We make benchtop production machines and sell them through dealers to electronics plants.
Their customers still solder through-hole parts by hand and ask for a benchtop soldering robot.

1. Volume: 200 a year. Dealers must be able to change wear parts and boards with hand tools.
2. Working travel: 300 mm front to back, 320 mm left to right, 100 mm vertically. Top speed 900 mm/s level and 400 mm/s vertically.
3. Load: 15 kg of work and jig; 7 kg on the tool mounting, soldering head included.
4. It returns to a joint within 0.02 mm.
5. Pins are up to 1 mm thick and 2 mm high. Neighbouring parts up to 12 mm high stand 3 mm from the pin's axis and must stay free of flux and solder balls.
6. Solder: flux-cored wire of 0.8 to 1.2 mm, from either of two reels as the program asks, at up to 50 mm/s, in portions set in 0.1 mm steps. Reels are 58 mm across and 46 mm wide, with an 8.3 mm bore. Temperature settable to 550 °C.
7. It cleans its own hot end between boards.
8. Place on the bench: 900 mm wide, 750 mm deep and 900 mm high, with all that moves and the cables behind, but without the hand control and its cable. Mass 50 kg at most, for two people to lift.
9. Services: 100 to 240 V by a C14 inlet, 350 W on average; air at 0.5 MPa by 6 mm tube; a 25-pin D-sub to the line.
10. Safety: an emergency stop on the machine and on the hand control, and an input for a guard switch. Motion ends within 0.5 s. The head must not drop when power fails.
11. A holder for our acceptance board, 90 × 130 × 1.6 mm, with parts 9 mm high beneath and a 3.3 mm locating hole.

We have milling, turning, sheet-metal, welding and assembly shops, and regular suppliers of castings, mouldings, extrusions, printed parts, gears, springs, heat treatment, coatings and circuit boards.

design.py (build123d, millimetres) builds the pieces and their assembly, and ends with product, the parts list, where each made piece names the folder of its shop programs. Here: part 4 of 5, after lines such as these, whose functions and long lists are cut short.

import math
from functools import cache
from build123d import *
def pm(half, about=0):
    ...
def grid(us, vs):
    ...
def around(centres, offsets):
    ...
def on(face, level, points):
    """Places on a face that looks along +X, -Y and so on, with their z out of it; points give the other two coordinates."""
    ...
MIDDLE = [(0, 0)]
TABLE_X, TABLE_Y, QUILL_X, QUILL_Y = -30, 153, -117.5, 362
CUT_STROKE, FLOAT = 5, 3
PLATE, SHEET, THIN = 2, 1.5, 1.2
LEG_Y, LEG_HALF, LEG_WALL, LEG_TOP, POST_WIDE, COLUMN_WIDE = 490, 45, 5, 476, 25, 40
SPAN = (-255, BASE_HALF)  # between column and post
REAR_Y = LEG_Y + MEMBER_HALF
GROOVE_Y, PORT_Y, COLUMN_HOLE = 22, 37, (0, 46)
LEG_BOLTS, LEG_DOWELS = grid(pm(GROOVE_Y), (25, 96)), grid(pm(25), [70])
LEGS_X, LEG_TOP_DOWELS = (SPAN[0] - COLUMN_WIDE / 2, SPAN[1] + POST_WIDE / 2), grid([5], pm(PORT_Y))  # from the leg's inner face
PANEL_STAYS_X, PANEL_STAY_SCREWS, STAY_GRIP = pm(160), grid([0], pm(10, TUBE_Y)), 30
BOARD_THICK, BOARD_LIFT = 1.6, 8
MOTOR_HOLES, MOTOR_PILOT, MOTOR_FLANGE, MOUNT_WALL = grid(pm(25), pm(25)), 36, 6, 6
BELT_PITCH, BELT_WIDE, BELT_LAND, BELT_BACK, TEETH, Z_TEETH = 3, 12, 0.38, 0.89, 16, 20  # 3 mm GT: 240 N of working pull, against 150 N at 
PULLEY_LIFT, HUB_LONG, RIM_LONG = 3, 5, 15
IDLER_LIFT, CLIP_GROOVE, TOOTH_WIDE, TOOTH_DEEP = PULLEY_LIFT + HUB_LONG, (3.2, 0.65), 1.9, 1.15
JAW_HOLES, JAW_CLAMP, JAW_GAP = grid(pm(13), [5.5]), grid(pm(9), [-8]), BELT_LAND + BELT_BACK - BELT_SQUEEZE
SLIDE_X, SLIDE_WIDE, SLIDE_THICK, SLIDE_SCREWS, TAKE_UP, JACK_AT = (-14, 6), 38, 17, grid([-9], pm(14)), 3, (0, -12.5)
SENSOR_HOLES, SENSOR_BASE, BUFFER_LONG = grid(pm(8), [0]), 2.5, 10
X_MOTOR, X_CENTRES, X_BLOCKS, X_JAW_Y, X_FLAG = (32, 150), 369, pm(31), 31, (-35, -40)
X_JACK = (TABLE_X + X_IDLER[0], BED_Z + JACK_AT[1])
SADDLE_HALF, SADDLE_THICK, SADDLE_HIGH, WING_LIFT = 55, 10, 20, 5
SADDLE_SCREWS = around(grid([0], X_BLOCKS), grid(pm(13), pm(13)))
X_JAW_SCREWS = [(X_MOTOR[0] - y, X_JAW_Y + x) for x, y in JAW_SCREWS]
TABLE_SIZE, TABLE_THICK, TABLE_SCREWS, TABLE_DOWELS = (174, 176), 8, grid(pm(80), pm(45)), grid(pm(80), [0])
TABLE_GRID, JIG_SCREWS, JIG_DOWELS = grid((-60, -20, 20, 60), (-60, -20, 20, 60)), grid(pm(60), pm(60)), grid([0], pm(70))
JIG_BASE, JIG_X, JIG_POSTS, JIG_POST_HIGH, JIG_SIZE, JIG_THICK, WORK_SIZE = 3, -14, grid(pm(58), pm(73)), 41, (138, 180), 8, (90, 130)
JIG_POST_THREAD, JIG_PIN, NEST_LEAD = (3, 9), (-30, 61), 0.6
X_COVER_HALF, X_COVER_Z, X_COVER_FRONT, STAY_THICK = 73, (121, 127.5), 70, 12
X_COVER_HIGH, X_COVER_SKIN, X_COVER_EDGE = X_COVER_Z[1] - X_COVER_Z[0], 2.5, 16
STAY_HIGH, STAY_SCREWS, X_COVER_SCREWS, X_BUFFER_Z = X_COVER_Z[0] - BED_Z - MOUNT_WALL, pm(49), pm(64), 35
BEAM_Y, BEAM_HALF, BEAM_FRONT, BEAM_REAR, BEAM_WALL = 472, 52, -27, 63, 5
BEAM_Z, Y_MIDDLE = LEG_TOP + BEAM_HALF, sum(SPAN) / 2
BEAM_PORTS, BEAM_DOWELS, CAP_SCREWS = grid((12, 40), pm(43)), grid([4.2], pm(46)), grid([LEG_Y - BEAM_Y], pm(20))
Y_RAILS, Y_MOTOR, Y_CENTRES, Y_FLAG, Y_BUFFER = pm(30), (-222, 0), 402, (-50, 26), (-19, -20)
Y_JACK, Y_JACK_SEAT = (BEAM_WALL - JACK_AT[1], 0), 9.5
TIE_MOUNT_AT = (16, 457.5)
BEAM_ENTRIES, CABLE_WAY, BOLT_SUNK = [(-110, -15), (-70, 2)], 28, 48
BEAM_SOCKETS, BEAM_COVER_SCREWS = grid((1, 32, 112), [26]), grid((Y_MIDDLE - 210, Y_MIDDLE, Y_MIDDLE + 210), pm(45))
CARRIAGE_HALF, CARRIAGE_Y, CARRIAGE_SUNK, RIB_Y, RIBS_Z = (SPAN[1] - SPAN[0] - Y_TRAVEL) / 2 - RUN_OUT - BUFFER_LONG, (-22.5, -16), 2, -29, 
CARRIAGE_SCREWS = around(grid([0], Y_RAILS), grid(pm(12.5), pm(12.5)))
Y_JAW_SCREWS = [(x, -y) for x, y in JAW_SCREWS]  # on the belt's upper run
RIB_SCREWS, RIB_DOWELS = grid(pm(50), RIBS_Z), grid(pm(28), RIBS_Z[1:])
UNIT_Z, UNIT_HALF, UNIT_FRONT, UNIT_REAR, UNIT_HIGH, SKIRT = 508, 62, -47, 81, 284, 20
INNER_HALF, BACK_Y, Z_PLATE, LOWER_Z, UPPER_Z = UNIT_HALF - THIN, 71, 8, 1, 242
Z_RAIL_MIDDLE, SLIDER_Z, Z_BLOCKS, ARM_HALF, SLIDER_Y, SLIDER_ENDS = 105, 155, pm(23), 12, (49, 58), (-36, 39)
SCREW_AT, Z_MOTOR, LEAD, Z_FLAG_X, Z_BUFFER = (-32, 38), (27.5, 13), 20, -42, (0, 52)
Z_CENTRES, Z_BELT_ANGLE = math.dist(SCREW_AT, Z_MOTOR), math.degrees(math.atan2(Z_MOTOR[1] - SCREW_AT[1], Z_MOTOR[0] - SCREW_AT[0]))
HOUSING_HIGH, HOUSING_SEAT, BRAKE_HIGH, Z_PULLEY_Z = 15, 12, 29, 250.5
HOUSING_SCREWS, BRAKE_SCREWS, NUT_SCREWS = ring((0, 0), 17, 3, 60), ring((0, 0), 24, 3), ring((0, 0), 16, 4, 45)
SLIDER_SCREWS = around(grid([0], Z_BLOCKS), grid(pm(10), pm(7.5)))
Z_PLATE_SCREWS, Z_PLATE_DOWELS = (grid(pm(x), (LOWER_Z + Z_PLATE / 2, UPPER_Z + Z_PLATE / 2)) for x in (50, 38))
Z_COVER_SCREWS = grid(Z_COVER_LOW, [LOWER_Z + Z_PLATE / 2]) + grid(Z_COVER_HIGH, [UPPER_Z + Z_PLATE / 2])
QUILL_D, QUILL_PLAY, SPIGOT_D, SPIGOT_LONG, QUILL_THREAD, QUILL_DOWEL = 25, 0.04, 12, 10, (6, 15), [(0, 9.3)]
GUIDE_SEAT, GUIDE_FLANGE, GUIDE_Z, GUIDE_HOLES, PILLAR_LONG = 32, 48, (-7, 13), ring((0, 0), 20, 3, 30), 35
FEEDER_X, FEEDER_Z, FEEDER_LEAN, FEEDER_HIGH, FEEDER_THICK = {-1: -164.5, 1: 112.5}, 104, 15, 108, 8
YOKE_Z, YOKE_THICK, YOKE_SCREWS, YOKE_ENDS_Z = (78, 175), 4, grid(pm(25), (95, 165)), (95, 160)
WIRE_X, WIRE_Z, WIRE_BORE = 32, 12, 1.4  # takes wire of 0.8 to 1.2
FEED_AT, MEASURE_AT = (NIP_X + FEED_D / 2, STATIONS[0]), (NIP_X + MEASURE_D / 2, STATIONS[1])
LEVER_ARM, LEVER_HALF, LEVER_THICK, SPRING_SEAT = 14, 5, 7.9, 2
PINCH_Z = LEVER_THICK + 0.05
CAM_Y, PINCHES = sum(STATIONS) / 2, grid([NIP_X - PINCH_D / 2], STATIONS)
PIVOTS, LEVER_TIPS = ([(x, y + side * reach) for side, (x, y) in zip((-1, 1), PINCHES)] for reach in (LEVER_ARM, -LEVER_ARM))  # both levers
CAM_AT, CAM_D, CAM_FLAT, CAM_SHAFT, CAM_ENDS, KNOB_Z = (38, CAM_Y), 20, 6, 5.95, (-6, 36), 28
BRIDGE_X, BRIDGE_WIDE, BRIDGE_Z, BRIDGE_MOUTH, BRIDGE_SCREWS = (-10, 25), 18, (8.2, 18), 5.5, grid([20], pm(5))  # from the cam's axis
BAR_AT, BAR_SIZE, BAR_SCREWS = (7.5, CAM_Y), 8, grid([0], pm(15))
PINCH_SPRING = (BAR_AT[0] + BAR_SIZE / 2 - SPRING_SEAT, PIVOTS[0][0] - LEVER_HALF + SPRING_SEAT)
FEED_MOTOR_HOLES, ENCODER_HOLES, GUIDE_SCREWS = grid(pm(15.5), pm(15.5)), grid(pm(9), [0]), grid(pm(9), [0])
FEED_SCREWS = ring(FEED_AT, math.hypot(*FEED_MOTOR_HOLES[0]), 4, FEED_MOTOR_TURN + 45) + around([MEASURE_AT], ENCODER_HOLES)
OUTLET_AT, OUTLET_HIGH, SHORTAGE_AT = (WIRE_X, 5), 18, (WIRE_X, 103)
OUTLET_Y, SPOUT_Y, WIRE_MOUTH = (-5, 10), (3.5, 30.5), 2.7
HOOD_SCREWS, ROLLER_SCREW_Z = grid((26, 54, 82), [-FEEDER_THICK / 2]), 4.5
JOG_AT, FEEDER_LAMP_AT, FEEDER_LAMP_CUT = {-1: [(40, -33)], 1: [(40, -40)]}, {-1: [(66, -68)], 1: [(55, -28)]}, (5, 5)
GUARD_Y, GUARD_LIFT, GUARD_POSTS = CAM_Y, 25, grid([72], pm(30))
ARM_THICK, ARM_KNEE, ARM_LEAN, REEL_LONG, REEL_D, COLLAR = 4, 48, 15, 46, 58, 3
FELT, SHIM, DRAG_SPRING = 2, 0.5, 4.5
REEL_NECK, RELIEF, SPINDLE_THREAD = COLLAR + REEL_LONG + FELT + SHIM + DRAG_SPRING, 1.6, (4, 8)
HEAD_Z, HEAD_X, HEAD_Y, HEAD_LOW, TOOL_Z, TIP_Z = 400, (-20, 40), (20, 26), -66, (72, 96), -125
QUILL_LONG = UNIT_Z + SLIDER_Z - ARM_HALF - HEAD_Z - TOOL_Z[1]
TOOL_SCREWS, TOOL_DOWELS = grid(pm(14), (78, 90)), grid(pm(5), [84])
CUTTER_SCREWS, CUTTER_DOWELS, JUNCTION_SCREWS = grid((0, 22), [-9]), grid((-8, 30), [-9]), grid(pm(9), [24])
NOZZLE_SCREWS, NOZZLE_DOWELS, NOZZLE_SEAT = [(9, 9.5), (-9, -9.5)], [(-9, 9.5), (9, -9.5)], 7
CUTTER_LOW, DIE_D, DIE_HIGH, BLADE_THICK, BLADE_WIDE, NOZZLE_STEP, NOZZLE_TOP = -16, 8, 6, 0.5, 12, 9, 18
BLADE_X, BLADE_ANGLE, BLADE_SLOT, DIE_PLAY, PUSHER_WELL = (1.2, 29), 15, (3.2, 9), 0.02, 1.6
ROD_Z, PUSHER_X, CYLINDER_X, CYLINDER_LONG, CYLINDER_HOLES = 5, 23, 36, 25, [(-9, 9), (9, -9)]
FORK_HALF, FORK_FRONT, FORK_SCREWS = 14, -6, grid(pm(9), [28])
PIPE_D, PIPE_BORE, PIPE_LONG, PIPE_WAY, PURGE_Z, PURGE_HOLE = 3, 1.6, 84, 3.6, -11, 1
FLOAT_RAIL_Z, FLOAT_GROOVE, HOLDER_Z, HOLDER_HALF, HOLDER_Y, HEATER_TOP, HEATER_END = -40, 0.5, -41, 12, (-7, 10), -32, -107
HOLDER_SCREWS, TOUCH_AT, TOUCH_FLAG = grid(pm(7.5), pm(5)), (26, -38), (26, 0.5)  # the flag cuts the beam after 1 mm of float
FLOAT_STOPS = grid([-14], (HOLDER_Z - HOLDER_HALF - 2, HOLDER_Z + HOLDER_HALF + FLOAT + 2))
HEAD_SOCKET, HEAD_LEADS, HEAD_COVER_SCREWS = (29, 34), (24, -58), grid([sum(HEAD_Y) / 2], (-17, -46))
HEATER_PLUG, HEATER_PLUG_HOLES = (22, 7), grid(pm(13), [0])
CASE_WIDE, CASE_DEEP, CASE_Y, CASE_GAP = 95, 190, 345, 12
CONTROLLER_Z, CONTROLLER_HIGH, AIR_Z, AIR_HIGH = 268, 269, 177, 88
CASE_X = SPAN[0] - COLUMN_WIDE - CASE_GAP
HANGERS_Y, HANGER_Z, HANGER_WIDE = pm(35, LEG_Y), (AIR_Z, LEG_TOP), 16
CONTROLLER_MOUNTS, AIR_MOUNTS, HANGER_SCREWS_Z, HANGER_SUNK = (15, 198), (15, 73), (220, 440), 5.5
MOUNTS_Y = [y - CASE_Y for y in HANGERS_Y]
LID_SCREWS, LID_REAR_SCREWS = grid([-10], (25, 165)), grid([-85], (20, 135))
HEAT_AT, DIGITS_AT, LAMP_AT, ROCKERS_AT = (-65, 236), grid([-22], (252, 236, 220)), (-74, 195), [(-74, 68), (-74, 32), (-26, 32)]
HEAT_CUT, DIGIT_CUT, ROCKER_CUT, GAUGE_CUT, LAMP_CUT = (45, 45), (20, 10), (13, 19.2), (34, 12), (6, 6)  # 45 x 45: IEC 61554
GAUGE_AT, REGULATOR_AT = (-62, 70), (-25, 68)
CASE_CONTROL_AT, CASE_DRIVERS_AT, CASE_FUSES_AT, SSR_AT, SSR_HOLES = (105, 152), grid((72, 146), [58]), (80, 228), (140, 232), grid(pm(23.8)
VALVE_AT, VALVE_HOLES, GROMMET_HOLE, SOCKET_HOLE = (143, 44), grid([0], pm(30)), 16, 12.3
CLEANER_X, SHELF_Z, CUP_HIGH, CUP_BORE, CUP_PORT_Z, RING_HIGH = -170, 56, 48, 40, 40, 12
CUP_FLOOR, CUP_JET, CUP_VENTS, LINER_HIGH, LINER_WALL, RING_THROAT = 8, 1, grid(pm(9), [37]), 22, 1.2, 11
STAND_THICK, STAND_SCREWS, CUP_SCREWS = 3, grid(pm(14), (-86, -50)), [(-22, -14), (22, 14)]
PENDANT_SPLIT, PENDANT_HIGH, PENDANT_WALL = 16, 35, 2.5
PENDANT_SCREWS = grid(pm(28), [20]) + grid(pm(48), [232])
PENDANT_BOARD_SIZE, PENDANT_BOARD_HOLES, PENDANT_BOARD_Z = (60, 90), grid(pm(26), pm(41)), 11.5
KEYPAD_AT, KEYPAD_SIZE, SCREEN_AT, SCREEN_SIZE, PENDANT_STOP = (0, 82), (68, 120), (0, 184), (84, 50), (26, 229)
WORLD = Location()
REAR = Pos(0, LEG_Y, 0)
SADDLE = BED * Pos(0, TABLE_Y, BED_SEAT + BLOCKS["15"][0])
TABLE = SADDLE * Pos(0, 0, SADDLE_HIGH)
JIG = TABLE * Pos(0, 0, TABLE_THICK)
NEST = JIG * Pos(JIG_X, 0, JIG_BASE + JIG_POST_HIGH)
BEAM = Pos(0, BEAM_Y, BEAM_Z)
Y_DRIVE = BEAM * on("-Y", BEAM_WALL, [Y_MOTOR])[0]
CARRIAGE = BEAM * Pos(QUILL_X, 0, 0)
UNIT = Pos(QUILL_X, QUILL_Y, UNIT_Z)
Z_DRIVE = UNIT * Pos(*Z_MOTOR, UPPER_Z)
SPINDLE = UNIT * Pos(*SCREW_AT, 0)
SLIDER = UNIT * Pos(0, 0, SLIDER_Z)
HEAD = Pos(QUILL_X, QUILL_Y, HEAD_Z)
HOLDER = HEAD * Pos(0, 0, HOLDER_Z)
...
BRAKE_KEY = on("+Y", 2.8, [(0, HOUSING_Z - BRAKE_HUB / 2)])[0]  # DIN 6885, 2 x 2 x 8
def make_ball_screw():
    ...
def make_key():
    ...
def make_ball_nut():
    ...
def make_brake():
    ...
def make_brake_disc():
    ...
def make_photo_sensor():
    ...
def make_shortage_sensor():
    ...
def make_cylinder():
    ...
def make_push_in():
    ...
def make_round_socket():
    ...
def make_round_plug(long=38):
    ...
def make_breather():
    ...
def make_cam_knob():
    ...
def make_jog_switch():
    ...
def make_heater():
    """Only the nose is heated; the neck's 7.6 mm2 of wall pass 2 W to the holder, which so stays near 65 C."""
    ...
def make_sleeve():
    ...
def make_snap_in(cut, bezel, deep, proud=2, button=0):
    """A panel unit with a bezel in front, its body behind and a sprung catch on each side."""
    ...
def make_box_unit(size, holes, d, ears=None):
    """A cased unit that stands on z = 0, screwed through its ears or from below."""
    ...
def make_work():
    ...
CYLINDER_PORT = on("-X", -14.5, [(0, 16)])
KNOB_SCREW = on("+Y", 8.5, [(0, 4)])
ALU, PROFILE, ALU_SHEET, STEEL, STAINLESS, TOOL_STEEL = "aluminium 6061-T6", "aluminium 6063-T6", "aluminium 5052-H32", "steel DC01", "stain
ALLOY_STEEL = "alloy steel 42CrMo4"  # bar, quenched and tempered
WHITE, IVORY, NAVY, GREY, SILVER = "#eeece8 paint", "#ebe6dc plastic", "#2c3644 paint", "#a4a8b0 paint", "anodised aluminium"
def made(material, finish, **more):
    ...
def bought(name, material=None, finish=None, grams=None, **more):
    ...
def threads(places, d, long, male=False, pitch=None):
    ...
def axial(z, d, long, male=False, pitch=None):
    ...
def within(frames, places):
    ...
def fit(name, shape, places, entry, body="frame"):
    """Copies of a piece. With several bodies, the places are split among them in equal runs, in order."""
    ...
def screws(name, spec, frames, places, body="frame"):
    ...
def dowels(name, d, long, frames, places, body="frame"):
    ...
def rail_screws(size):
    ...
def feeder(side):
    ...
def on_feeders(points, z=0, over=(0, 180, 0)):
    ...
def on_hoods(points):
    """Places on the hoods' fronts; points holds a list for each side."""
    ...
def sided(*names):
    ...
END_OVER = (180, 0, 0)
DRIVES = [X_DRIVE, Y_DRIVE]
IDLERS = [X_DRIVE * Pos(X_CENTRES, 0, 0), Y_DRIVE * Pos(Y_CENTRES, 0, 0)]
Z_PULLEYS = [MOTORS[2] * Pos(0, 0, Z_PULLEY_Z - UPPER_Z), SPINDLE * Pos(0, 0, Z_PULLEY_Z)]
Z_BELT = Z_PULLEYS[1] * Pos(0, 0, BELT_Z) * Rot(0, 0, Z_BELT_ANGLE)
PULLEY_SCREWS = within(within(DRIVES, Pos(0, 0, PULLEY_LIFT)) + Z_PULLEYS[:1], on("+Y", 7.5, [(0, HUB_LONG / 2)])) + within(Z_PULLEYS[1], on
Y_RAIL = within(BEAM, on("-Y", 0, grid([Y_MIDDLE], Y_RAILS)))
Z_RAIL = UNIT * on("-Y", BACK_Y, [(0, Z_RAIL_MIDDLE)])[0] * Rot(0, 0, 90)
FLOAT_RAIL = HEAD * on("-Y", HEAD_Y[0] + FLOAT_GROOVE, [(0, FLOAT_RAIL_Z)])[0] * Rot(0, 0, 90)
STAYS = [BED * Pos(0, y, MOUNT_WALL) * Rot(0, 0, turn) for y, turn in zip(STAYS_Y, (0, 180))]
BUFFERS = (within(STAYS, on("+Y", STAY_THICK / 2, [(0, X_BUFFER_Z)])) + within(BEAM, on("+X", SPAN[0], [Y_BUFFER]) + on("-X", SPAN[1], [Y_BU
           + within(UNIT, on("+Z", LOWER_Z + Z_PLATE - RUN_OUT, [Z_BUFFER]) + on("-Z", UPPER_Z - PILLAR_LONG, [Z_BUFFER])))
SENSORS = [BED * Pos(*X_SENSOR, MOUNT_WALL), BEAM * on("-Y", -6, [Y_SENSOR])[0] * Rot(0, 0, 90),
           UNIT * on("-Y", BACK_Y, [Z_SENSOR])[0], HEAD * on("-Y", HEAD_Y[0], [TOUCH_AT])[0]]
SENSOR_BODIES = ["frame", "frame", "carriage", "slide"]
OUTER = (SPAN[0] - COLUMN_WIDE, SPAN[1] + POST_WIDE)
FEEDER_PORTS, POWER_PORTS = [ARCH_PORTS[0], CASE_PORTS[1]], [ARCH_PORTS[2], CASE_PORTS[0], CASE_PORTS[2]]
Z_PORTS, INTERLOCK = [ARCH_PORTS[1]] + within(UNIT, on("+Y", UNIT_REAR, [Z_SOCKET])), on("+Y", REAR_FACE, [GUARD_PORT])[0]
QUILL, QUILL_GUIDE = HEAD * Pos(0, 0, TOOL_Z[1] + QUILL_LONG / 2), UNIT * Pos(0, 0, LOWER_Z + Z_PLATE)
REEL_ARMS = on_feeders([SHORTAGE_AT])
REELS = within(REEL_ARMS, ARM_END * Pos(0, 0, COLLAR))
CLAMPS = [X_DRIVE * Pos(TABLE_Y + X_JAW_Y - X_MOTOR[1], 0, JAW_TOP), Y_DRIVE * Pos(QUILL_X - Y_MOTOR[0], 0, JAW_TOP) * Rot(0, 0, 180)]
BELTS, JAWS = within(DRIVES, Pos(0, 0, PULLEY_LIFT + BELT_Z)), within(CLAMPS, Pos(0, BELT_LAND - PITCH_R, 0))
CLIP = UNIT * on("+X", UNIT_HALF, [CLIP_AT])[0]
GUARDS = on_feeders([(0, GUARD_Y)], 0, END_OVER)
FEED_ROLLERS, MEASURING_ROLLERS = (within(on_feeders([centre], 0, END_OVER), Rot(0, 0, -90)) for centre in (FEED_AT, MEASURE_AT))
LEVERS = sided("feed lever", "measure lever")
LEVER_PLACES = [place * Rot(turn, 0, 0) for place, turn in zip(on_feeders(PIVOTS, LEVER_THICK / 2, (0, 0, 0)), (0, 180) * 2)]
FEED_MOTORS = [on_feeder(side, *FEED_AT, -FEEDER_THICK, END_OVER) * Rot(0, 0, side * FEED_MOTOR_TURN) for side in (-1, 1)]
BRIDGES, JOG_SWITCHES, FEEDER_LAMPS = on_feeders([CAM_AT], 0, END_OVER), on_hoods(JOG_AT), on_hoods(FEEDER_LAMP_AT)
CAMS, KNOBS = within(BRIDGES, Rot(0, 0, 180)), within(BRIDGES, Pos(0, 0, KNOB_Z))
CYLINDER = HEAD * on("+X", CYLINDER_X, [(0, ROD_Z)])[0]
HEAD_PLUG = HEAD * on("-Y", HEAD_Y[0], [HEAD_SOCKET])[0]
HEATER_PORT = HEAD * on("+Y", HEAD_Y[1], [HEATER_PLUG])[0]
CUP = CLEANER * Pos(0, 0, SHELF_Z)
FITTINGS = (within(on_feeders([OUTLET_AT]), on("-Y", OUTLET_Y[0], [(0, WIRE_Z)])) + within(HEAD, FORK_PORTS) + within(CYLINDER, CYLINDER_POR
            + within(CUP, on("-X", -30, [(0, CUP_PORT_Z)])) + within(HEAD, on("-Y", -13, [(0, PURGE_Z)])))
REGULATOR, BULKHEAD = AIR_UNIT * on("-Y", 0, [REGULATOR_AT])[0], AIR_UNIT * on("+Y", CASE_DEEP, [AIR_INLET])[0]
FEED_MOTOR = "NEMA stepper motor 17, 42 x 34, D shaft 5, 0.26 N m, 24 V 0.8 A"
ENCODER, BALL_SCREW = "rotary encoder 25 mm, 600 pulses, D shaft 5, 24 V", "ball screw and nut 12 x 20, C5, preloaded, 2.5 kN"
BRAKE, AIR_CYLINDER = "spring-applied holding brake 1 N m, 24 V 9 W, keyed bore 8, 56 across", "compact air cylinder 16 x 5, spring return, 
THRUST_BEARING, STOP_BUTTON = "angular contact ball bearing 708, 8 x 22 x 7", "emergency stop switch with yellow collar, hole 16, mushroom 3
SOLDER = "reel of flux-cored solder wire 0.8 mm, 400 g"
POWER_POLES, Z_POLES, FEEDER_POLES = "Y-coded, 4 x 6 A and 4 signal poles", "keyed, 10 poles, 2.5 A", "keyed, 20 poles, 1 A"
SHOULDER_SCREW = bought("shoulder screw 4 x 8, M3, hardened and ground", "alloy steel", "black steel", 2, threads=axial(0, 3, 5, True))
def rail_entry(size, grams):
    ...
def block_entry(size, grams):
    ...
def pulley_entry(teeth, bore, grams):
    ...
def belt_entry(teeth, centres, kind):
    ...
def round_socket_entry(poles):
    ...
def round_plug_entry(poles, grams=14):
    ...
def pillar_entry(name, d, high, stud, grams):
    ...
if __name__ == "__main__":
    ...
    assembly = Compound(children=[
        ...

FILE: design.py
        *fit("Z motor nut", make_nut(4, 7, 3.2), within(Z_DRIVE, on("+Z", Z_PLATE + 0.8, MOTOR_HOLES)), bought("ISO4032 M4"), "carriage"),  # Z motor nut
        *screws("Y motor screw", "ISO4762 M4x10", Y_DRIVE, on("-Z", -MOTOR_FLANGE, MOTOR_HOLES)),  # Y motor screw
        *fit("Drive pulley", make_pulley(TEETH, 8), within(DRIVES, Pos(0, 0, PULLEY_LIFT)), pulley_entry(TEETH, 8, 8), ["X motor", "Y motor"]),  # Drive pulley
        *screws("Pulley screw", "ISO4026 M3x4", WORLD, PULLEY_SCREWS, ["X motor", "Y motor", "Z motor", "Z screw"]),  # Pulley screw
        *fit("Idler slide", make_idler_slide(), IDLERS, made(ALU, "aluminium")),  # Idler slide
        *fit("Idler axle", make_idler_axle(), IDLERS, made(ALLOY_STEEL, "blackened steel")),  # Idler axle
        *fit("Idler", make_idler(), within(IDLERS, Pos(0, 0, IDLER_LIFT)), bought("toothed idler 3 mm GT, 16 teeth, 12 mm belt, for two bearings 684", "aluminium 6061", "aluminium", 4), ["X idler", "Y idler"]),  # Idler
        *fit("Idler inner ring", annulus(4, 5.6, 4), within(IDLERS, [Pos(0, 0, IDLER_LIFT + z) for z in (0, RIM_LONG - 4)]), bought("BEARING 684")),  # Idler inner ring
        *fit("Idler outer ring", annulus(5.9, 9, 4), within(IDLERS, [Pos(0, 0, IDLER_LIFT + z) for z in (0, RIM_LONG - 4)]), bought("BEARING 684"), ["X idler", "Y idler"]),  # Idler outer ring
        *fit("Idler spacer", annulus(4.1, 5.5, RIM_LONG - 8), within(IDLERS, Pos(0, 0, IDLER_LIFT + 4)), bought("steel distance sleeve 4.1 x 5.5 x 7", "steel", "steel", 0.6)),  # Idler spacer
        *fit("Idler clip", make_e_clip(), within(IDLERS, Pos(0, 0, IDLER_LIFT + RIM_LONG)), bought("DIN6799 3.2")),  # Idler clip
        *fit("Idler washer", annulus(4.3, 9, 0.8), within(IDLERS, on("+Z", MOUNT_WALL, SLIDE_SCREWS)), bought("ISO7089 M4")),  # Idler washer
        *screws("Idler clamp screw", "ISO7380 M4x16", IDLERS, on("+Z", MOUNT_WALL + 0.8, SLIDE_SCREWS)),  # Idler clamp screw
        *screws("X tension screw", "ISO4762 M4x20", WORLD, on("+Y", REAR_Y, [X_JACK])),  # X tension screw
        *screws("Y tension screw", "ISO4762 M4x40", BEAM, on("+X", SPAN[1] + Y_JACK_SEAT, [Y_JACK])),  # Y tension screw
        *fit("X belt", make_belt(TEETH, X_CENTRES), BELTS[0], belt_entry(TEETH, X_CENTRES, "open")),  # X belt
        *fit("Y belt", make_belt(TEETH, Y_CENTRES), BELTS[1], belt_entry(TEETH, Y_CENTRES, "open")),  # Y belt
        *fit("Plain jaw", make_plain_jaw(), within(JAWS, Pos(0, -JAW_GAP, 0)), made(STEEL, "zinc steel"), ["table", "carriage"]),  # Plain jaw
        *fit("Toothed jaw", make_toothed_jaw(), JAWS, made(ALU, "aluminium"), ["table", "carriage"]),  # Toothed jaw
        *fit("Belt clamp", make_belt_clamp(), JAWS, made("steel C45", "blackened steel"), ["table", "carriage"]),  # Belt clamp
        *screws("Belt clamp screw", "ISO4026 M3x4", JAWS, on("-Y", -JAW_GAP - SHEET - 4, JAW_CLAMP), ["table", "carriage"]),  # Belt clamp screw
        *fit("Jaw spacer", make_jaw_spacer(), CLAMPS[0], made(ALU, "aluminium"), "table"),  # Jaw spacer
        *screws("X jaw screw", "ISO4762 M3x25", SADDLE, on("+Z", SADDLE_THICK - 3.5, X_JAW_SCREWS), "table"),  # X jaw screw
        *fit("Photo sensor", make_photo_sensor(), SENSORS, bought("slotted photo sensor 24 V, with plug", "PBT", "black plastic", 3), SENSOR_BODIES),  # Photo sensor
        *screws("Sensor screw", "ISO4762 M3x8", SENSORS[:1] + SENSORS[2:], on("+Z", SENSOR_BASE, SENSOR_HOLES), SENSOR_BODIES[1:]),  # Sensor screw
        *fit("Sensor spacer", annulus(3.2, 6, 6), within(SENSORS[1], on("-Z", 0, SENSOR_HOLES)), bought("aluminium distance sleeve 3.2 x 6 x 6", "aluminium", "aluminium", 0.3)),  # Sensor spacer
        *screws("Y sensor screw", "ISO4762 M3x12", SENSORS[1], on("+Z", SENSOR_BASE, SENSOR_HOLES)),  # Y sensor screw
        *fit("Buffer", round_part((0, -4.5), (4, -4.5), (4, 0), (10, 0), (9, BUFFER_LONG, 1), (0, BUFFER_LONG)), BUFFERS, bought("rubber buffer 10 x 10 with steel stud M4", "rubber", "black rubber", 2, threads=axial(0, 4, 4.5, True)), ["frame", "frame", "carriage"]),  # Buffer
        *fit("Saddle", make_saddle(), SADDLE, made(ALU, SILVER), "table"),  # Saddle
        *screws("Saddle screw", "ISO4762 M4x10", SADDLE, on("+Z", SADDLE_THICK - 4.5, SADDLE_SCREWS), "table"),  # Saddle screw
        *dowels("X flag", 3, 30, SADDLE, on("-Z", 5, [X_FLAG]), "table"),  # X flag
        *fit("Cover stay", make_cover_stay(), STAYS, made(ALU, SILVER)),  # Cover stay
        *screws("Stay screw", "ISO4762 M4x35", STAYS, on("+Z", STAY_GRIP, grid(STAY_SCREWS, [0]))),  # Stay screw
        *fit("X cover", make_x_cover(), Pos(TABLE_X, 0, X_COVER_Z[1]), made(PROFILE, WHITE)),  # X cover
        *screws("X cover screw", "ISO7380 M3x12", STAYS, on("+Z", STAY_HIGH + X_COVER_HIGH, grid(X_COVER_SCREWS, [0]))),  # X cover screw
        *fit("Table", make_table(), TABLE, made(ALU, SILVER), "table"),  # Table
        *dowels("Table dowel", 4, 12, TABLE, on("+Z", -7, TABLE_DOWELS), "table"),  # Table dowel
        *screws("Table screw", "ISO4762 M4x10", TABLE, on("+Z", TABLE_THICK - 4.5, TABLE_SCREWS), "table"),  # Table screw
        *fit("Jig base", make_jig_base(), JIG, made(ALU_SHEET, SILVER), "table"),  # Jig base
        *dowels("Jig dowel", 4, 10, JIG, on("+Z", JIG_BASE - 10, JIG_DOWELS), "table"),  # Jig dowel
        *screws("Jig screw", "ISO7380 M4x10", JIG, on("+Z", JIG_BASE, JIG_SCREWS), "table"),  # Jig screw
        *fit("Jig post", make_jig_post(), within(NEST, on("+Z", -JIG_POST_HIGH, JIG_POSTS)), made(STAINLESS, "stainless steel"), "table"),  # Jig post
        *screws("Jig post screw", "ISO10642 M3x10", JIG * Pos(JIG_X, 0, 0), on("-Z", 0, JIG_POSTS), "table"),  # Jig post screw
        *fit("Jig plate", make_jig_plate(), NEST, made("phenolic laminate", "#2a1c1c plastic"), "table"),  # Jig plate
        *dowels("Jig pin", 3, 8, NEST, on("+Z", 0, [JIG_PIN]), "table"),  # Jig pin
        *screws("Jig plate screw", "ISO4762 M3x10", NEST, on("+Z", JIG_THICK - 3.5, JIG_POSTS), "table"),  # Jig plate screw
        *fit("Workpiece", make_work(), NEST * Pos(0, 0, JIG_THICK - BOARD_THICK), bought("customer's board 90 x 130, to be soldered", "FR4", "#2f7a55 plastic", 45, prop=True), "table"),  # Workpiece
        *fit("Column", make_column(), REAR * Pos(LEGS_X[0], 0, 0), made(PROFILE, SILVER)),  # Column
        *fit("Post", make_post(), REAR * Pos(LEGS_X[1], 0, 0), made(PROFILE, SILVER)),  # Post
        *dowels("Leg dowel", 5, 12, REAR, on("-X", SPAN[0] + 7.5, LEG_DOWELS) + on("+X", SPAN[1] - 7.5, LEG_DOWELS)),  # Leg dowel
        *screws("Leg bolt", "ISO4762 M8x20", REAR, on("-X", SPAN[0] - LEG_WALL, LEG_BOLTS) + on("+X", SPAN[1] + LEG_WALL, LEG_BOLTS)),  # Leg bolt
        *dowels("Leg top dowel", 4, 12, REAR, on("+Z", LEG_TOP - 7, [(end + side * x, y) for side, end in zip((-1, 1), SPAN) for x, y in LEG_TOP_DOWELS])),  # Leg top dowel
        *fit("Beam", make_beam(), BEAM, made(PROFILE, SILVER)),  # Beam
        *dowels("Beam dowel", 4, 12, BEAM, on("-X", SPAN[0] + 7, BEAM_DOWELS) + on("+X", SPAN[1] - 7, BEAM_DOWELS)),  # Beam dowel
        *fit("Y rail", make_rail("m15"), Y_RAIL, rail_entry("m15", 424)),  # Y rail
        *screws("Y rail screw", "ISO4762 M3x10", Y_RAIL, rail_screws("m15")),  # Y rail screw
        *fit("Y block", make_rail_block("m15"), within(Y_RAIL, Pos(QUILL_X - Y_MIDDLE, 0, 0)), block_entry("m15", 92), "carriage"),  # Y block
        *fit("Y carriage", make_y_carriage(), CARRIAGE, made(ALU, "black anodised aluminium"), "carriage"),  # Y carriage
        *screws("Carriage screw", "ISO7380 M3x8", CARRIAGE, on("-Y", CARRIAGE_Y[0] + CARRIAGE_SUNK, CARRIAGE_SCREWS), "carriage"),  # Carriage screw
        *screws("Y jaw screw", "ISO7380 M3x10", CARRIAGE, on("-Y", CARRIAGE_Y[0], Y_JAW_SCREWS), "carriage"),  # Y jaw screw
        *dowels("Y flag", 3, 12, CARRIAGE, on("+Y", CARRIAGE_Y[0], [Y_FLAG]), "carriage"),  # Y flag
        *fit("Left end block", make_left_end_block(), BEAM * Pos(SPAN[0], 0, 0), made(ALU, SILVER)),  # Left end block
        *fit("Right end block", make_right_end_block(), BEAM * Pos(SPAN[1], 0, 0), made(ALU, SILVER)),  # Right end block
        *screws("Left beam bolt", "ISO4762 M6x45", BEAM, on("-X", OUTER[0] + SHEET + 7, BEAM_PORTS)),  # Left beam bolt
        *screws("Right beam bolt", "ISO4762 M6x30", BEAM, on("+X", OUTER[1] - SHEET - 7, BEAM_PORTS)),  # Right beam bolt
        *screws("End block bolt", "ISO4762 M6x70", REAR, on("+Z", BEAM_Z + BEAM_HALF - BOLT_SUNK, grid(LEGS_X, pm(PORT_Y)))),  # End block bolt
        *fit("End cap", make_end_cap(), [BEAM * Pos(x, 0, 0) for x in (OUTER[0], OUTER[1] - SHEET)], made(ALU_SHEET, SILVER)),  # End cap
        *screws("Cap screw", "ISO7380 M3x6", BEAM, on("-X", OUTER[0], CAP_SCREWS) + on("+X", OUTER[1], CAP_SCREWS)),  # Cap screw
        *fit("Beam strip", brushed(make_beam_strip()), BEAM * Pos(0, BEAM_FRONT, 0), made(ALU_SHEET, SILVER)),  # Beam strip
        *screws("Strip screw", "ISO7380 M3x8", BEAM, on("-Y", BEAM_FRONT, STRIP_HOLES)),  # Strip screw
        *fit("Beam cover", brushed(make_beam_cover()), BEAM * Pos(0, BEAM_REAR, 0), made(ALU_SHEET, SILVER)),  # Beam cover
        *screws("Beam cover screw", "ISO7380 M3x6", BEAM, on("+Y", BEAM_REAR, BEAM_COVER_SCREWS)),  # Beam cover screw
        *fit("Feeder socket", make_round_socket(), FEEDER_PORTS, round_socket_entry(FEEDER_POLES)),  # Feeder socket
        *fit("Feeder plug", make_round_plug(), FEEDER_PORTS, round_plug_entry(FEEDER_POLES)),  # Feeder plug
        *fit("Z socket", make_round_socket(), Z_PORTS, round_socket_entry(Z_POLES), ["frame", "carriage"]),  # Z socket
        *fit("Z plug", make_round_plug(), Z_PORTS, round_plug_entry(Z_POLES), ["frame", "carriage"]),  # Z plug
        *fit("Power socket", make_round_socket(), POWER_PORTS, round_socket_entry(POWER_POLES)),  # Power socket
        *fit("Power plug", make_round_plug(), POWER_PORTS, round_plug_entry(POWER_POLES)),  # Power plug
        *fit("Tie mount", make_tie_mount(), on("-Z", LEG_TOP, [TIE_MOUNT_AT]), bought("self-adhesive cable tie mount 20 x 20", "PA6", "black plastic", 1)),  # Tie mount
        *fit("Z back plate", make_z_back_plate(), UNIT, made(ALU, SILVER), "carriage"),  # Z back plate
        *dowels("Z unit dowel", 4, 16, CARRIAGE, on("-Y", RIB_Y + 10, RIB_DOWELS), "carriage"),  # Z unit dowel
        *screws("Z unit screw", "ISO4762 M4x16", UNIT, on("-Y", BACK_Y + 4.5, on_unit(RIB_SCREWS)), "carriage"),  # Z unit screw
        *fit("Z lower plate", make_z_lower_plate(), UNIT * Pos(0, 0, LOWER_Z), made(ALU, SILVER), "carriage"),  # Z lower plate
        *fit("Z upper plate", make_z_upper_plate(), UNIT * Pos(0, 0, UPPER_Z), made(ALU, SILVER), "carriage"),  # Z upper plate
        *screws("Z lower screw", "ISO4762 M4x16", UNIT, on("+Y", UNIT_REAR - 4.5, Z_PLATE_SCREWS[::2]), "carriage"),  # Z lower screw
        *screws("Z upper screw", "ISO4762 M4x16", UNIT, on("+Y", UNIT_REAR - 4.5, Z_PLATE_SCREWS[1::2]), "carriage"),  # Z upper screw
        *dowels("Z plate dowel", 3, 16, UNIT, on("+Y", UNIT_REAR - 16, Z_PLATE_DOWELS), "carriage"),  # Z plate dowel
        *fit("Z rail", make_rail("m12"), Z_RAIL, rail_entry("m12", 124), "carriage"),  # Z rail
        *screws("Z rail screw", "ISO4762 M3x10", Z_RAIL, rail_screws("m12"), "carriage"),  # Z rail screw
        *fit("Z block", make_rail_block("m12"), [Z_RAIL * Pos(SLIDER_Z - Z_RAIL_MIDDLE + z, 0, 0) for z in Z_BLOCKS], block_entry("m12", 34), "slide"),  # Z block
        *fit("Z slider", make_z_slider(), SLIDER, made(ALU, "aluminium"), "slide"),  # Z slider
        *screws("Slider screw", "ISO4762 M3x12", SLIDER, on("-Y", SLIDER_Y[0], SLIDER_SCREWS), "slide"),  # Slider screw
        *dowels("Z flag", 3, 14, SLIDER, on("+Y", SLIDER_Y[1] - 5.5, [(Z_FLAG_X, 0)]), "slide"),  # Z flag

        *fit("Ball screw", make_ball_screw(), SPINDLE, bought(BALL_SCREW, "bearing steel", "bright steel", 195, threads=axial(198, 12, 183, True, LEAD) + axial(Z_PULLEY_Z, 8, 7.5, True, 1)), "Z screw"),  # Ball screw
        *fit("Ball nut", make_ball_nut(), SPINDLE * Pos(0, 0, NUT_Z), bought(BALL_SCREW, "bearing steel", "grey steel", 140, threads=axial(30, 12, 40, pitch=LEAD)), "slide"),  # Ball nut
        *screws("Ball nut screw", "ISO4762 M4x20", SPINDLE, on("-Z", NUT_Z - 10, NUT_SCREWS), "slide"),  # Ball nut screw
        *fit("Foot inner ring", annulus(8, 11.5, 6), SPINDLE * Pos(0, 0, LOWER_Z + Z_PLATE - 6), bought("BEARING 698"), "Z screw"),  # Foot inner ring
        *fit("Foot outer ring", annulus(11.9, 19, 6), SPINDLE * Pos(0, 0, LOWER_Z + Z_PLATE - 6), bought("BEARING 698"), "carriage"),  # Foot outer ring
        *fit("Bearing housing", make_bearing_housing(), SPINDLE * Pos(0, 0, HOUSING_Z), made("steel C45", "blackened steel"), "carriage"),  # Bearing housing
        *fit("Thrust inner ring", annulus(8, 13.5, 7), [SPINDLE * Pos(0, 0, THRUST_Z + z) for z in (0, 7)], bought(THRUST_BEARING, "bearing steel", "ground steel", 4), "Z screw"),  # Thrust inner ring
        *fit("Thrust outer ring", make_thrust_outer_ring(), [SPINDLE * Pos(0, 0, THRUST_Z + z) for z in (0, 7)], bought(THRUST_BEARING, "bearing steel", "ground steel", 8), "carriage"),  # Thrust outer ring
        *fit("Lock nut", make_nut(8, 13, 4.5, 1), SPINDLE * Pos(0, 0, THRUST_Z + 14), bought("thin all-metal self-locking nut M8 x 1, 13 across flats", "steel", "black steel", 4, threads=axial(5.5, 8, 5.5, pitch=1)), "Z screw"),  # Lock nut
        *screws("Housing screw", "ISO4762 M4x16", SPINDLE, on("+Z", UPPER_Z + Z_PLATE, HOUSING_SCREWS), "carriage"),  # Housing screw
        *fit("Brake", make_brake(), SPINDLE * Pos(0, 0, HOUSING_Z), bought(BRAKE, "mild steel S235", "zinc steel", 305), "carriage"),  # Brake
        *fit("Brake disc", make_brake_disc(), SPINDLE * Pos(0, 0, HOUSING_Z), bought(BRAKE, "steel", "black steel", 25), "Z screw"),  # Brake disc
        *fit("Brake key", make_key(), SPINDLE * BRAKE_KEY, bought("parallel key 2 x 2 x 8", "steel", "steel", 0.24), "Z screw"),  # Brake key
        *fit("Hub spacer", annulus(8.1, 12, HOUSING_HIGH - HOUSING_SEAT), SPINDLE * Pos(0, 0, HOUSING_Z), bought("ground steel distance ring 8.1 x 12 x 3", "steel", "ground steel", 1.4), "Z screw"),  # Hub spacer
        *screws("Brake screw", "ISO4762 M3x35", SPINDLE, on("-Z", HOUSING_Z - BRAKE_HIGH, BRAKE_SCREWS), "carriage"),  # Brake screw
        *fit("Z motor pulley", make_pulley(Z_TEETH, 8), Z_PULLEYS[0], pulley_entry(Z_TEETH, 8, 12), "Z motor"),  # Z motor pulley
        *fit("Z screw pulley", make_pulley(Z_TEETH, 6), Z_PULLEYS[1], pulley_entry(Z_TEETH, 6, 13), "Z screw"),  # Z screw pulley
        *fit("Z belt", make_belt(Z_TEETH, Z_CENTRES), Z_BELT, belt_entry(Z_TEETH, Z_CENTRES, "endless"), "carriage"),  # Z belt
        *fit("Buffer pillar", make_pillar(4, 8, PILLAR_LONG, 7), within(UNIT, on("-Z", UPPER_Z, [Z_BUFFER])), pillar_entry("hexagon standoff", 4, PILLAR_LONG, 7, 16), "carriage"),  # Buffer pillar
        *fit("Quill", make_quill(), QUILL, made(ALLOY_STEEL, "blackened steel"), "slide"),  # Quill
        *dowels("Quill dowel", 3, 10, QUILL, on("+Z", QUILL_LONG / 2 - 5, QUILL_DOWEL) + on("-Z", 5 - QUILL_LONG / 2, QUILL_DOWEL), "slide"),  # Quill dowel
        *fit("Quill guide", make_quill_guide(), QUILL_GUIDE, made("phosphor bronze", "bronze"), "carriage"),  # Quill guide
        *screws("Quill guide screw", "ISO4762 M3x12", QUILL_GUIDE, on("-Z", -Z_PLATE, GUIDE_HOLES), "carriage"),  # Quill guide screw
        *screws("Quill top screw", "ISO4762 M6x25", SLIDER, Pos(0, 0, ARM_HALF), "slide"),  # Quill top screw
        *fit("Tool plate", make_tool_plate(), HEAD, made(ALU, "black anodised aluminium"), "slide"),  # Tool plate
        *screws("Quill end screw", "ISO4762 M6x20", HEAD, on("-Z", TOOL_Z[0] + 6.5, MIDDLE), "slide"),  # Quill end screw
        *fit("Z cover", brushed(make_z_cover()), UNIT, made(STEEL, WHITE), "carriage"),  # Z cover
        *screws("Z cover screw", "ISO7380 M3x6", UNIT, on("-X", -UNIT_HALF, Z_COVER_SCREWS) + on("+X", UNIT_HALF, Z_COVER_SCREWS), "carriage"),  # Z cover screw
        *fit("Harness clip", make_harness_clip(), CLIP, bought("P-clip 14 mm, nylon", "PA6", "black plastic", 2), "carriage"),  # Harness clip
        *screws("Clip screw", "ISO7380 M3x6", CLIP, Pos(0, 0, 2.5), "carriage"),  # Clip screw
        *fit("Feeder yoke", make_feeder_yoke(), UNIT * Pos(0, UNIT_REAR, 0), made(ALU_SHEET, WHITE), "carriage"),  # Feeder yoke
        *screws("Yoke screw", "ISO4762 M4x12", UNIT, on("+Y", UNIT_REAR + YOKE_THICK, YOKE_SCREWS), "carriage"),  # Yoke screw
        *fit("Left feeder plate", make_left_feeder_plate(), feeder(-1), made(ALU, WHITE), "carriage"),  # Left feeder plate
        *fit("Right feeder plate", make_right_feeder_plate(), feeder(1), made(ALU, WHITE), "carriage"),  # Right feeder plate
        *screws("Feeder screw", "ISO4762 M3x12", UNIT, on("+Y", UNIT_REAR + YOKE_THICK, YOKE_ENDS), "carriage"),  # Feeder screw
        *fit("Left hood", make_left_hood(), feeder(-1), made(ALU_SHEET, WHITE), "carriage"),  # Left hood
        *fit("Right hood", make_right_hood(), feeder(1), made(ALU_SHEET, WHITE), "carriage"),  # Right hood
        *screws("Hood screw", "ISO7380 M3x6", WORLD, on_hoods(dict.fromkeys((-1, 1), HOOD_SCREWS)), "carriage"),  # Hood screw
        *fit("Jog switch", make_jog_switch(), JOG_SWITCHES, bought("miniature toggle switch with cap, sprung to the middle, bush M6 x 0.75", "PA6", "black plastic", 5, threads=axial(7, 6, 7 + THIN, True, 0.75)), "carriage"),  # Jog switch
        *fit("Jog switch nut", make_nut(6, 9, 2), JOG_SWITCHES, bought("panel nut M6 x 0.75", "brass", "nickel", 0.7, threads=axial(2, 6, 2, pitch=0.75)), "carriage"),  # Jog switch nut
        *fit("Feeder lamp", make_snap_in(FEEDER_LAMP_CUT, (7, 7), 12), FEEDER_LAMPS, bought("LED indicator 24 V, 5 x 5, snap-in", "PC", "#203828 plastic", 1), "carriage"),  # Feeder lamp
        *fit("Feed motor", make_feed_motor(), FEED_MOTORS, bought(FEED_MOTOR, "laminated steel", "black paint", 165, threads=threads(on("+Z", 0, FEED_MOTOR_HOLES), 3, 4.5)), "carriage"),  # Feed motor
        *fit("Feed rotor", make_shaft(5, 24, 22.6, -25.9, -8.1), within(FEED_ROLLERS, Pos(0, 0, -FEEDER_THICK)), bought(FEED_MOTOR, "steel", "ground steel", 55), sided("feed")),  # Feed rotor
        *fit("Encoder", make_encoder(), on_feeders([MEASURE_AT], -FEEDER_THICK), bought(ENCODER, "aluminium", "black paint", 25, threads=threads(on("+Z", 0, ENCODER_HOLES), 3, 4.5)), "carriage"),  # Encoder
        *fit("Encoder shaft", make_shaft(5, 24, 18, -9.9, -8.1), within(MEASURING_ROLLERS, Pos(0, 0, -FEEDER_THICK)), bought(ENCODER, "stainless steel", "ground steel", 6), sided("measure")),  # Encoder shaft
        *screws("Feed motor screw", "ISO4762 M3x8", WORLD, on_feeders(FEED_SCREWS, -3.5), "carriage"),  # Feed motor screw
        *fit("Feed roller", make_feed_roller(), FEED_ROLLERS, made("stainless steel 420", "stainless steel"), sided("feed")),  # Feed roller
        *fit("Measuring roller", make_measuring_roller(), MEASURING_ROLLERS, made(STAINLESS, "stainless steel"), sided("measure")),  # Measuring roller
        *screws("Feed roller screw", "ISO4026 M3x4", FEED_ROLLERS, on("+Y", 6, [(0, ROLLER_SCREW_Z)]), sided("feed")),  # Feed roller screw
        *screws("Measuring roller screw", "ISO4026 M3x4", MEASURING_ROLLERS, on("+Y", 6, [(0, ROLLER_SCREW_Z)]), sided("measure")),  # Measuring roller screw
        *fit("Pinch lever", make_pinch_lever(), LEVER_PLACES, made(ALU, "black anodised aluminium"), LEVERS),  # Pinch lever
        *fit("Lever pivot", make_shoulder_screw(), on_feeders(PIVOTS), SHOULDER_SCREW, "carriage"),  # Lever pivot
        *fit("Pinch roller", make_pinch_roller(), on_feeders(PINCHES, PINCH_Z), made("phosphor bronze", "bronze"), sided("feed pinch", "measure pinch")),  # Pinch roller
        *fit("Pinch axle", make_shoulder_screw(), on_feeders(PINCHES, LEVER_THICK), SHOULDER_SCREW, LEVERS),  # Pinch axle
        *fit("Spring bar", make_spring_bar(), on_feeders([BAR_AT], 0, END_OVER), made(ALU, SILVER), "carriage"),  # Spring bar
        *screws("Spring bar screw", "ISO4762 M3x14", WORLD, on_feeders(around([BAR_AT], BAR_SCREWS), BAR_SIZE), "carriage"),  # Spring bar screw
        *fit("Pinch spring", make_pinch_spring(), within(on_feeders([(PINCH_SPRING[0], y) for _, y in LEVER_TIPS], BAR_SIZE / 2, (0, 0, 0)), Rot(0, 90, 0)), made("stainless steel 304", "stainless steel"), "carriage"),  # Pinch spring
        *fit("Release cam", make_release_cam(), CAMS, made(STAINLESS, "stainless steel"), sided("cam")),  # Release cam
        *fit("Cam knob", make_cam_knob(), KNOBS, bought("fluted aluminium knob 17 x 10, bore 6, tapped M3", "aluminium", "aluminium", 5, threads=threads(KNOB_SCREW, 3, 5.5)), sided("cam")),  # Cam knob
        *screws("Knob screw", "ISO4026 M3x5", within(KNOBS, KNOB_SCREW), Pos(0, 0, CAM_SHAFT / 2 - 3.5), sided("cam")),  # Knob screw
        *fit("Wire bridge", make_wire_bridge(), BRIDGES, made(ALU, SILVER), "carriage"),  # Wire bridge
        *screws("Bridge screw", "ISO4762 M3x25", BRIDGES, on("+Z", BRIDGE_Z[1], BRIDGE_SCREWS), "carriage"),  # Bridge screw
        *fit("Wire outlet", make_wire_outlet(), on_feeders([OUTLET_AT]), made(ALU, "black anodised aluminium"), "carriage"),  # Wire outlet
        *fit("Outlet pipe", make_outlet_pipe(), within(on_feeders([(WIRE_X, 0)]), on("+Y", SPOUT_Y[0], [(0, WIRE_Z)])), made("stainless steel 304", "stainless steel"), "carriage"),  # Outlet pipe
        *screws("Outlet screw", "ISO4762 M3x25", on_feeders([OUTLET_AT]), on("+Z", OUTLET_HIGH, GUIDE_SCREWS), "carriage"),  # Outlet screw
        *fit("Tube fitting", make_push_in(), FITTINGS, bought("push-in fitting M5 for 4 mm tube", "brass", "nickel", 4, threads=axial(0, 5, 3.5, True)), ["carriage", "carriage", "slide", "slide", "slide", "frame", "slide"]),  # Tube fitting
        *fit("Reel arm", make_reel_arm(), REEL_ARMS, made("mild steel S235", WHITE), "carriage"),  # Reel arm
        *fit("Shortage sensor", make_shortage_sensor(), within(REEL_ARMS, Pos(0, 0, ARM_THICK)), bought("inductive ring sensor in a metal case, bore 2.5, 24 V", "aluminium", "dark grey paint", 8), "carriage"),  # Shortage sensor
        *screws("Reel arm screw", "ISO4762 M3x14", REEL_ARMS, on("+Z", ARM_THICK + 4, GUIDE_SCREWS), "carriage"),  # Reel arm screw
        *fit("Guard pillar", make_pillar(3, 5.5, GUARD_LIFT, 6), within(GUARDS, on("+Z", 0, GUARD_POSTS)), pillar_entry("hexagon standoff", 3, GUARD_LIFT, 6, 5), "carriage"),  # Guard pillar
        *fit("Feeder guard", make_feeder_guard(), GUARDS, made("PC", "clear"), "carriage"),  # Feeder guard
        *screws("Guard screw", "ISO7380 M3x8", GUARDS, on("+Z", GUARD_LIFT + PLATE, GUARD_POSTS), "carriage"),  # Guard screw
        *fit("Reel spindle", make_reel_spindle(), within(REEL_ARMS, ARM_END), made(STAINLESS, "stainless steel"), "carriage"),  # Reel spindle
        *screws("Spindle screw", "ISO7380 M4x10", within(REEL_ARMS, ARM_END), on("-Z", -ARM_THICK, MIDDLE), "carriage"),  # Spindle screw
        *fit("Reel", round_part((8.3, 0), (REEL_D, 0), (REEL_D, 2.5), (26, 2.5), (26, REEL_LONG - 2.5), (REEL_D, REEL_LONG - 2.5), (REEL_D, REEL_LONG), (8.3, REEL_LONG)), REELS, bought(SOLDER, "PS", "#4fa583 plastic", 25), sided("reel")),  # Reel
        *fit("Solder coil", annulus(26, REEL_D - 7, REEL_LONG - 5), within(REELS, Pos(0, 0, 2.5)), bought(SOLDER, "tin", "tin", 400), sided("reel")),  # Solder coil
        *fit("Reel washer", annulus(8.2, 16, FELT), within(REELS, Pos(0, 0, REEL_LONG)), bought("felt friction washer 8.2 x 16 x 2", "felt", "grey felt", 0.1), "carriage"),  # Reel washer
        *fit("Reel shim", annulus(8.1, 14, SHIM), within(REELS, Pos(0, 0, REEL_LONG + FELT)), bought("shim washer 8 x 14 x 0.5", "steel", "steel", 0.4), "carriage"),  # Reel shim
        *fit("Reel spring", make_reel_spring(), within(REELS, Pos(0, 0, REEL_LONG + FELT + SHIM)), made("stainless steel 304", "stainless steel"), "carriage"),  # Reel spring
        *fit("Reel nut", round_part((4, 0), (8, 0), (8, 5.2), (16, 5.2), (16, 9.2), (4, 9.2)), within(REEL_ARMS, ARM_END * on("-Z", REEL_NECK + 9.2, MIDDLE)[0]), bought("DIN466 M4"), "carriage"),  # Reel nut
        *fit("Head plate", make_head_plate(), HEAD, made(ALU, SILVER), "slide"),  # Head plate
        *dowels("Head dowel", 4, 12, HEAD, on("-Y", HEAD_Y[1] - 0.5, TOOL_DOWELS), "slide"),  # Head dowel
        *screws("Head screw", "ISO4762 M5x16", HEAD, on("+Y", HEAD_Y[1], TOOL_SCREWS), "slide"),  # Head screw
        *fit("Cutter block", make_cutter_block(), HEAD, made(ALU, SILVER), "slide"),  # Cutter block
        *dowels("Cutter dowel", 3, 10, HEAD, on("+Y", HEAD_Y[0] - 5, CUTTER_DOWELS), "slide"),  # Cutter dowel
        *screws("Cutter block screw", "ISO4762 M4x12", HEAD, on("+Y", HEAD_Y[1], CUTTER_SCREWS), "slide"),  # Cutter block screw
        *fit("Die", make_die(), HEAD, made(TOOL_STEEL, "ground steel"), "slide"),  # Die
        *screws("Die screw", "ISO4026 M3x10", HEAD, on("-X", -10 - (DIE_D - DIE_PLAY) / 2, [(0, -DIE_HIGH / 2)]), "slide"),  # Die screw
        *fit("Blade", make_blade(), HEAD, made(TOOL_STEEL, "ground steel"), "cutter"),  # Blade
        *fit("Cutter cylinder", make_cylinder(), CYLINDER, bought(AIR_CYLINDER, "aluminium", "aluminium", 45, threads=threads(CYLINDER_PORT, 5, 4.5)), "slide"),  # Cutter cylinder
        *fit("Cutter piston", round_part((4, -3.5), (8, -3.5), (8, 7 + CUT_STROKE), (16, 7 + CUT_STROKE), (16, 13 + CUT_STROKE), (0, 13 + CUT_STROKE), (0, 4.5), (4, 4.5)), CYLINDER, bought(AIR_CYLINDER, "stainless steel", "stainless steel", 14, threads=axial(4.5, 4, 8)), "cutter"),  # Cutter piston
        *fit("Blade pusher", make_blade_pusher(), within(HEAD, on("+X", PUSHER_X, [(0, ROD_Z)])), made(STAINLESS, "stainless steel"), "cutter"),  # Blade pusher
        *screws("Pusher screw", "ISO7380 M4x16", HEAD, on("-X", PUSHER_X, [(0, ROD_Z)]), "cutter"),  # Pusher screw
        *screws("Cylinder screw", "ISO4762 M3x30", CYLINDER, on("+Z", CYLINDER_LONG, CYLINDER_HOLES), "slide"),  # Cylinder screw
        *fit("Nozzle block", make_nozzle_block(), HEAD, made(ALU, "black anodised aluminium"), "slide"),  # Nozzle block
        *dowels("Nozzle dowel", 3, 12, HEAD, on("+Z", -7, NOZZLE_DOWELS), "slide"),  # Nozzle dowel
        *screws("Nozzle block screw", "ISO4762 M3x20", HEAD, on("+Z", NOZZLE_TOP - 3.5, NOZZLE_SCREWS), "slide"),  # Nozzle block screw
        *fit("Nozzle", make_nozzle(), HEAD, made(TOOL_STEEL, "ground steel"), "slide"),  # Nozzle
        *fit("Nozzle spring", make_nozzle_spring(), HEAD * Pos(0, 0, NOZZLE_STEP), made("stainless steel 304", "stainless steel"), "slide"),  # Nozzle spring
        *fit("Wire junction", make_wire_junction(), HEAD, made(ALU, SILVER), "slide"),  # Wire junction
        *fit("Wire fork", make_wire_fork(), HEAD, made(ALU, SILVER), "slide"),  # Wire fork
        *screws("Fork screw", "ISO10642 M3x12", HEAD, on("-Y", FORK_FRONT, FORK_SCREWS), "slide"),  # Fork screw
        *screws("Junction screw", "ISO4762 M3x12", HEAD, on("+Y", HEAD_Y[1], JUNCTION_SCREWS), "slide"),  # Junction screw
        *fit("Guide pipe", make_guide_pipe(), HEAD * Pos(0, 0, -DIE_HIGH), made("stainless steel 304", "stainless steel"), "slide"),  # Guide pipe
        *screws("Pipe screw", "ISO4026 M3x10", HEAD, on("-X", -10 - PIPE_D / 2, [(0, PURGE_Z)]), "slide"),  # Pipe screw
        *fit("Float rail", make_rail("m9"), FLOAT_RAIL, rail_entry("m9", 15), "slide"),  # Float rail
        *screws("Float rail screw", "ISO4762 M3x8", FLOAT_RAIL, rail_screws("m9"), "slide"),  # Float rail screw
        *fit("Float block", make_rail_block("m9"), FLOAT_RAIL * Pos(HOLDER_Z - FLOAT_RAIL_Z, 0, 0), block_entry("m9", 16), "float"),  # Float block
        *dowels("Float stop", 4, 20, HEAD, on("-Y", HEAD_Y[1], FLOAT_STOPS), "slide"),  # Float stop
        *fit("Heater holder", make_heater_holder(), HOLDER, made(STAINLESS, "stainless steel"), "float"),  # Heater holder
        *screws("Holder screw", "ISO4762 M3x20", HOLDER, on("-Y", HOLDER_Y[0], HOLDER_SCREWS), "float"),  # Holder screw
        *dowels("Touch flag", 3, 12, HOLDER, on("+Y", HOLDER_Y[1] - 6, [TOUCH_FLAG]), "float"),  # Touch flag
        *fit("Float spring", make_float_spring(), HOLDER * Pos(0, 0, HOLDER_HALF), made("stainless steel 304", "stainless steel"), "slide"),  # Float spring
        *fit("Heater", make_heater(), HEAD, bought("hollow cartridge heater 24 V 135 W, 550 C at the nose, thin-walled neck, with type K thermocouple and thermal fuse", "stainless steel", "stainless steel", 21, threads=axial(HEATER_END + 4, 6, 4, True, 0.5)), "float"),  # Heater
        *screws("Heater screw", "ISO4026 M3x10", HOLDER, on("-X", -14.99, MIDDLE), "float"),  # Heater screw
        *fit("Sleeve", make_sleeve(), HEAD, bought("aluminium nitride soldering sleeve 4 x 1.6 x 30", "ceramic", "dark grey plastic", 1), "float"),  # Sleeve
        *fit("Sleeve retainer", make_sleeve_retainer(), HEAD * Pos(0, 0, HEATER_END), made(STAINLESS, "stainless steel"), "float"),  # Sleeve retainer
        *fit("Head cover", make_head_cover(), HEAD, made(ALU_SHEET, SILVER), "slide"),  # Head cover
        *screws("Head cover screw", "ISO7380 M3x6", HEAD, on("-X", HEAD_X[0] - THIN, HEAD_COVER_SCREWS) + on("+X", HEAD_X[1] + THIN, HEAD_COVER_SCREWS), "slide"),  # Head cover screw
        *fit("Heater connector", make_box_unit((18, 12, 10), HEATER_PLUG_HOLES, 3.4, (33, 8, 2)), HEATER_PORT, bought("latching plug and socket with mounting ears, 2 x 8 A and 2 type K poles", "PA6 V0", "black plastic", 4), "slide"),  # Heater connector
        *screws("Connector screw", "ISO7380 M3x6", HEATER_PORT, on("+Z", 2, HEATER_PLUG_HOLES), "slide"),  # Connector screw
        *fit("Head socket", make_round_socket(), HEAD_PLUG, round_socket_entry(POWER_POLES), "slide"),  # Head socket
        *fit("Head plug", make_round_plug(), HEAD_PLUG, round_plug_entry(POWER_POLES), "slide"),  # Head plug
        *fit("Hanger bar", make_hanger_bar(), [Pos(CASE_X, y, HANGER_Z[0]) for y in HANGERS_Y], made(ALU, "black anodised aluminium")),  # Hanger bar
        *screws("Hanger screw", "ISO4762 M5x14", WORLD, on("-X", CASE_X + HANGER_SUNK, grid(HANGERS_Y, HANGER_SCREWS_Z))),  # Hanger screw
        *fit("Controller case", brushed(make_controller_case()), CONTROLLER, made(STEEL, GREY)),  # Controller case
        *screws("Controller bolt", "ISO4762 M5x20", CONTROLLER, on("-X", -SHEET, grid(MOUNTS_Y, CONTROLLER_MOUNTS))),  # Controller bolt
        *fit("Case standoff", annulus(3, 4.2, BOARD_LIFT), within(CONTROLLER, on("-X", 0, CASE_POSTS)), bought("STANDOFF M3x8")),  # Case standoff
        *screws("Case board screw", "ISO7380 M3x6", CONTROLLER, on("-X", -BOARD_LIFT - BOARD_THICK, CASE_POSTS)),  # Case board screw
        *fit("Heater relay", make_box_unit((40, 45, 23), SSR_HOLES, 3.4, (58, 45, 4)), within(CONTROLLER, on("-X", -SHEET, [SSR_AT])), bought("solid state relay 10 A, 60 V DC, control 3 to 32 V DC", "PBT", "black plastic", 100)),  # Heater relay
        *screws("Heater relay screw", "ISO7380 M3x8", CONTROLLER, on("-X", -SHEET - 4, around([SSR_AT], SSR_HOLES))),  # Heater relay screw
        *fit("Temperature controller", make_snap_in(HEAT_CUT, (48, 48), 78, 5), within(CONTROLLER, on("-Y", 0, [HEAT_AT])), bought("panel temperature controller 48 x 48, 24 V, type K, 0 to 550 C, SSR output, snap-in", "PC V0", "#2a2230 plastic", 130)),  # Temperature controller
        *fit("Digit switch", make_snap_in(DIGIT_CUT, (23, 13), 30, 3), within(CONTROLLER, on("-Y", 0, DIGITS_AT)), bought("thumbwheel switch, 3 digits, each 0 to 9 kohm at 1 % on a lead of its own, snap-in", "PA6", "black plastic", 9)),  # Digit switch
        *fit("Rocker switch", make_snap_in(ROCKER_CUT, (15, 21), 16, 2, 4), within(CONTROLLER, on("-Y", 0, ROCKERS_AT)), bought("rocker switch 15 x 21, 10 A, snap-in", "PA6", "black plastic", 5)),  # Rocker switch
        *fit("Ready lamp", make_snap_in(LAMP_CUT, (8, 8), 18), within(CONTROLLER, on("-Y", 0, [LAMP_AT])), bought("LED indicator 24 V, snap-in", "PC", "#203828 plastic", 2)),  # Ready lamp
        *fit("Controller lid", brushed(make_controller_lid()), CONTROLLER, made(STEEL, GREY)),  # Controller lid
        *screws("Controller lid screw", "ISO7380 M3x6", CONTROLLER, on("+Y", CASE_DEEP, LID_REAR_SCREWS) + on("+Z", CONTROLLER_HIGH, LID_SCREWS)),  # Controller lid screw
        *fit("Air case", make_air_case(), AIR_UNIT, made(STEEL, GREY)),  # Air case
        *screws("Air case bolt", "ISO4762 M5x20", AIR_UNIT, on("-X", -SHEET, grid(MOUNTS_Y, AIR_MOUNTS))),  # Air case bolt
        *fit("Pressure switch", make_snap_in(GAUGE_CUT, (37, 15), 36), within(AIR_UNIT, on("-Y", 0, [GAUGE_AT])), bought("digital pressure switch 0 to 1 MPa, 24 V, snap-in", "PBT", "dark grey plastic", 35)),  # Pressure switch
        *fit("Regulator", round_part((0, -56), (28, -56), (28, -SHEET), (16, -SHEET), (16, 6), (15, 6), (14, 18, 1.5), (0, 18)), REGULATOR, bought("miniature air regulator with filter, 0.05 to 0.7 MPa, panel thread M16 x 1", "aluminium", "grey plastic", 80, threads=axial(6, 16, 6 + SHEET, True, 1))),  # Regulator
        *fit("Air inlet", round_part((6.1, -20), (16, -20), (16, 0), (20, 0), (20, 4), (13, 4), (13, 10), (6.1, 10)), BULKHEAD, bought("bulkhead push-in union for 6 mm tube, M16 x 1", "brass", "nickel", 22, threads=axial(0, 16, 20, True, 1))),  # Air inlet
        *fit("Valve block", make_box_unit((48, 50, 38), VALVE_HOLES, 3.4, (16, 68, 4)), within(AIR_UNIT, on("-X", -SHEET, [VALVE_AT])), bought("manifold with three pneumatic solenoid valves 3/2, 24 V 1 W, and outlet throttles", "aluminium", "aluminium", 165)),  # Valve block
        *screws("Valve screw", "ISO7380 M3x8", AIR_UNIT, on("-X", -SHEET - 4, around([VALVE_AT], VALVE_HOLES))),  # Valve screw
        *fit("Air lid", brushed(make_air_lid()), AIR_UNIT, made(STEEL, GREY)),  # Air lid
        *screws("Air lid screw", "ISO7380 M3x6", AIR_UNIT, on("-Z", 0, LID_SCREWS)),  # Air lid screw
        *fit("Cleaner stand", make_cleaner_stand(), CLEANER, made("stainless steel 304", "stainless steel")),  # Cleaner stand
        *screws("Stand screw", "ISO7380 M3x8", CLEANER, on("+Z", STAND_THICK, STAND_SCREWS)),  # Stand screw
        *fit("Cleaner cup", make_cleaner_cup(), CUP, made(ALU, SILVER)),  # Cleaner cup
        *screws("Cup screw", "ISO7380 M4x10", CUP, on("-Z", -STAND_THICK, CUP_SCREWS)),  # Cup screw
        *fit("Cleaning drill", round_part((0, 0), (3, 0), (3, 9.5), (1.4, 10.5), (1.4, 37.5), (0, 38)), CUP, bought("cleaning drill 1.4 x 28, shank 3", "tool steel", "ground steel", 0.9)),  # Cleaning drill
        *screws("Drill screw", "ISO4026 M4x10", CUP, on("-Y", -10 - 3 / 2, [(0, CUP_FLOOR / 2)])),  # Drill screw
        *fit("Cleaner filter", make_breather(), within(CUP, on("+Y", 27, CUP_VENTS)), bought("exhaust filter M12 x 1.5 with stainless gauze", "brass", "nickel", 8, threads=axial(0, 12, 7, True))),  # Cleaner filter
        *fit("Cleaner liner", make_cleaner_liner(), CUP * Pos(0, 0, CUP_FLOOR), made("PTFE", "white plastic")),  # Cleaner liner

        *fit("Cleaner ring", make_cleaner_ring(), CUP * Pos(0, 0, CUP_HIGH), made("PTFE", "white plastic")),  # Cleaner ring
        *fit("Pendant back", make_pendant_back(), PENDANT, made("PA12", IVORY)),  # Pendant back
        *fit("Pendant front", make_pendant_front(), PENDANT, made("PA12", IVORY)),  # Pendant front
        *screws("Pendant screw", "TAPPING 2.9x9.5", PENDANT, on("-Z", PENDANT_SPLIT - 2.5, PENDANT_SCREWS)),  # Pendant screw
        *fit("Pendant board", make_pendant_board(), PENDANT * Pos(*KEYPAD_AT, PENDANT_BOARD_Z), made("FR4", "green plastic")),  # Pendant board
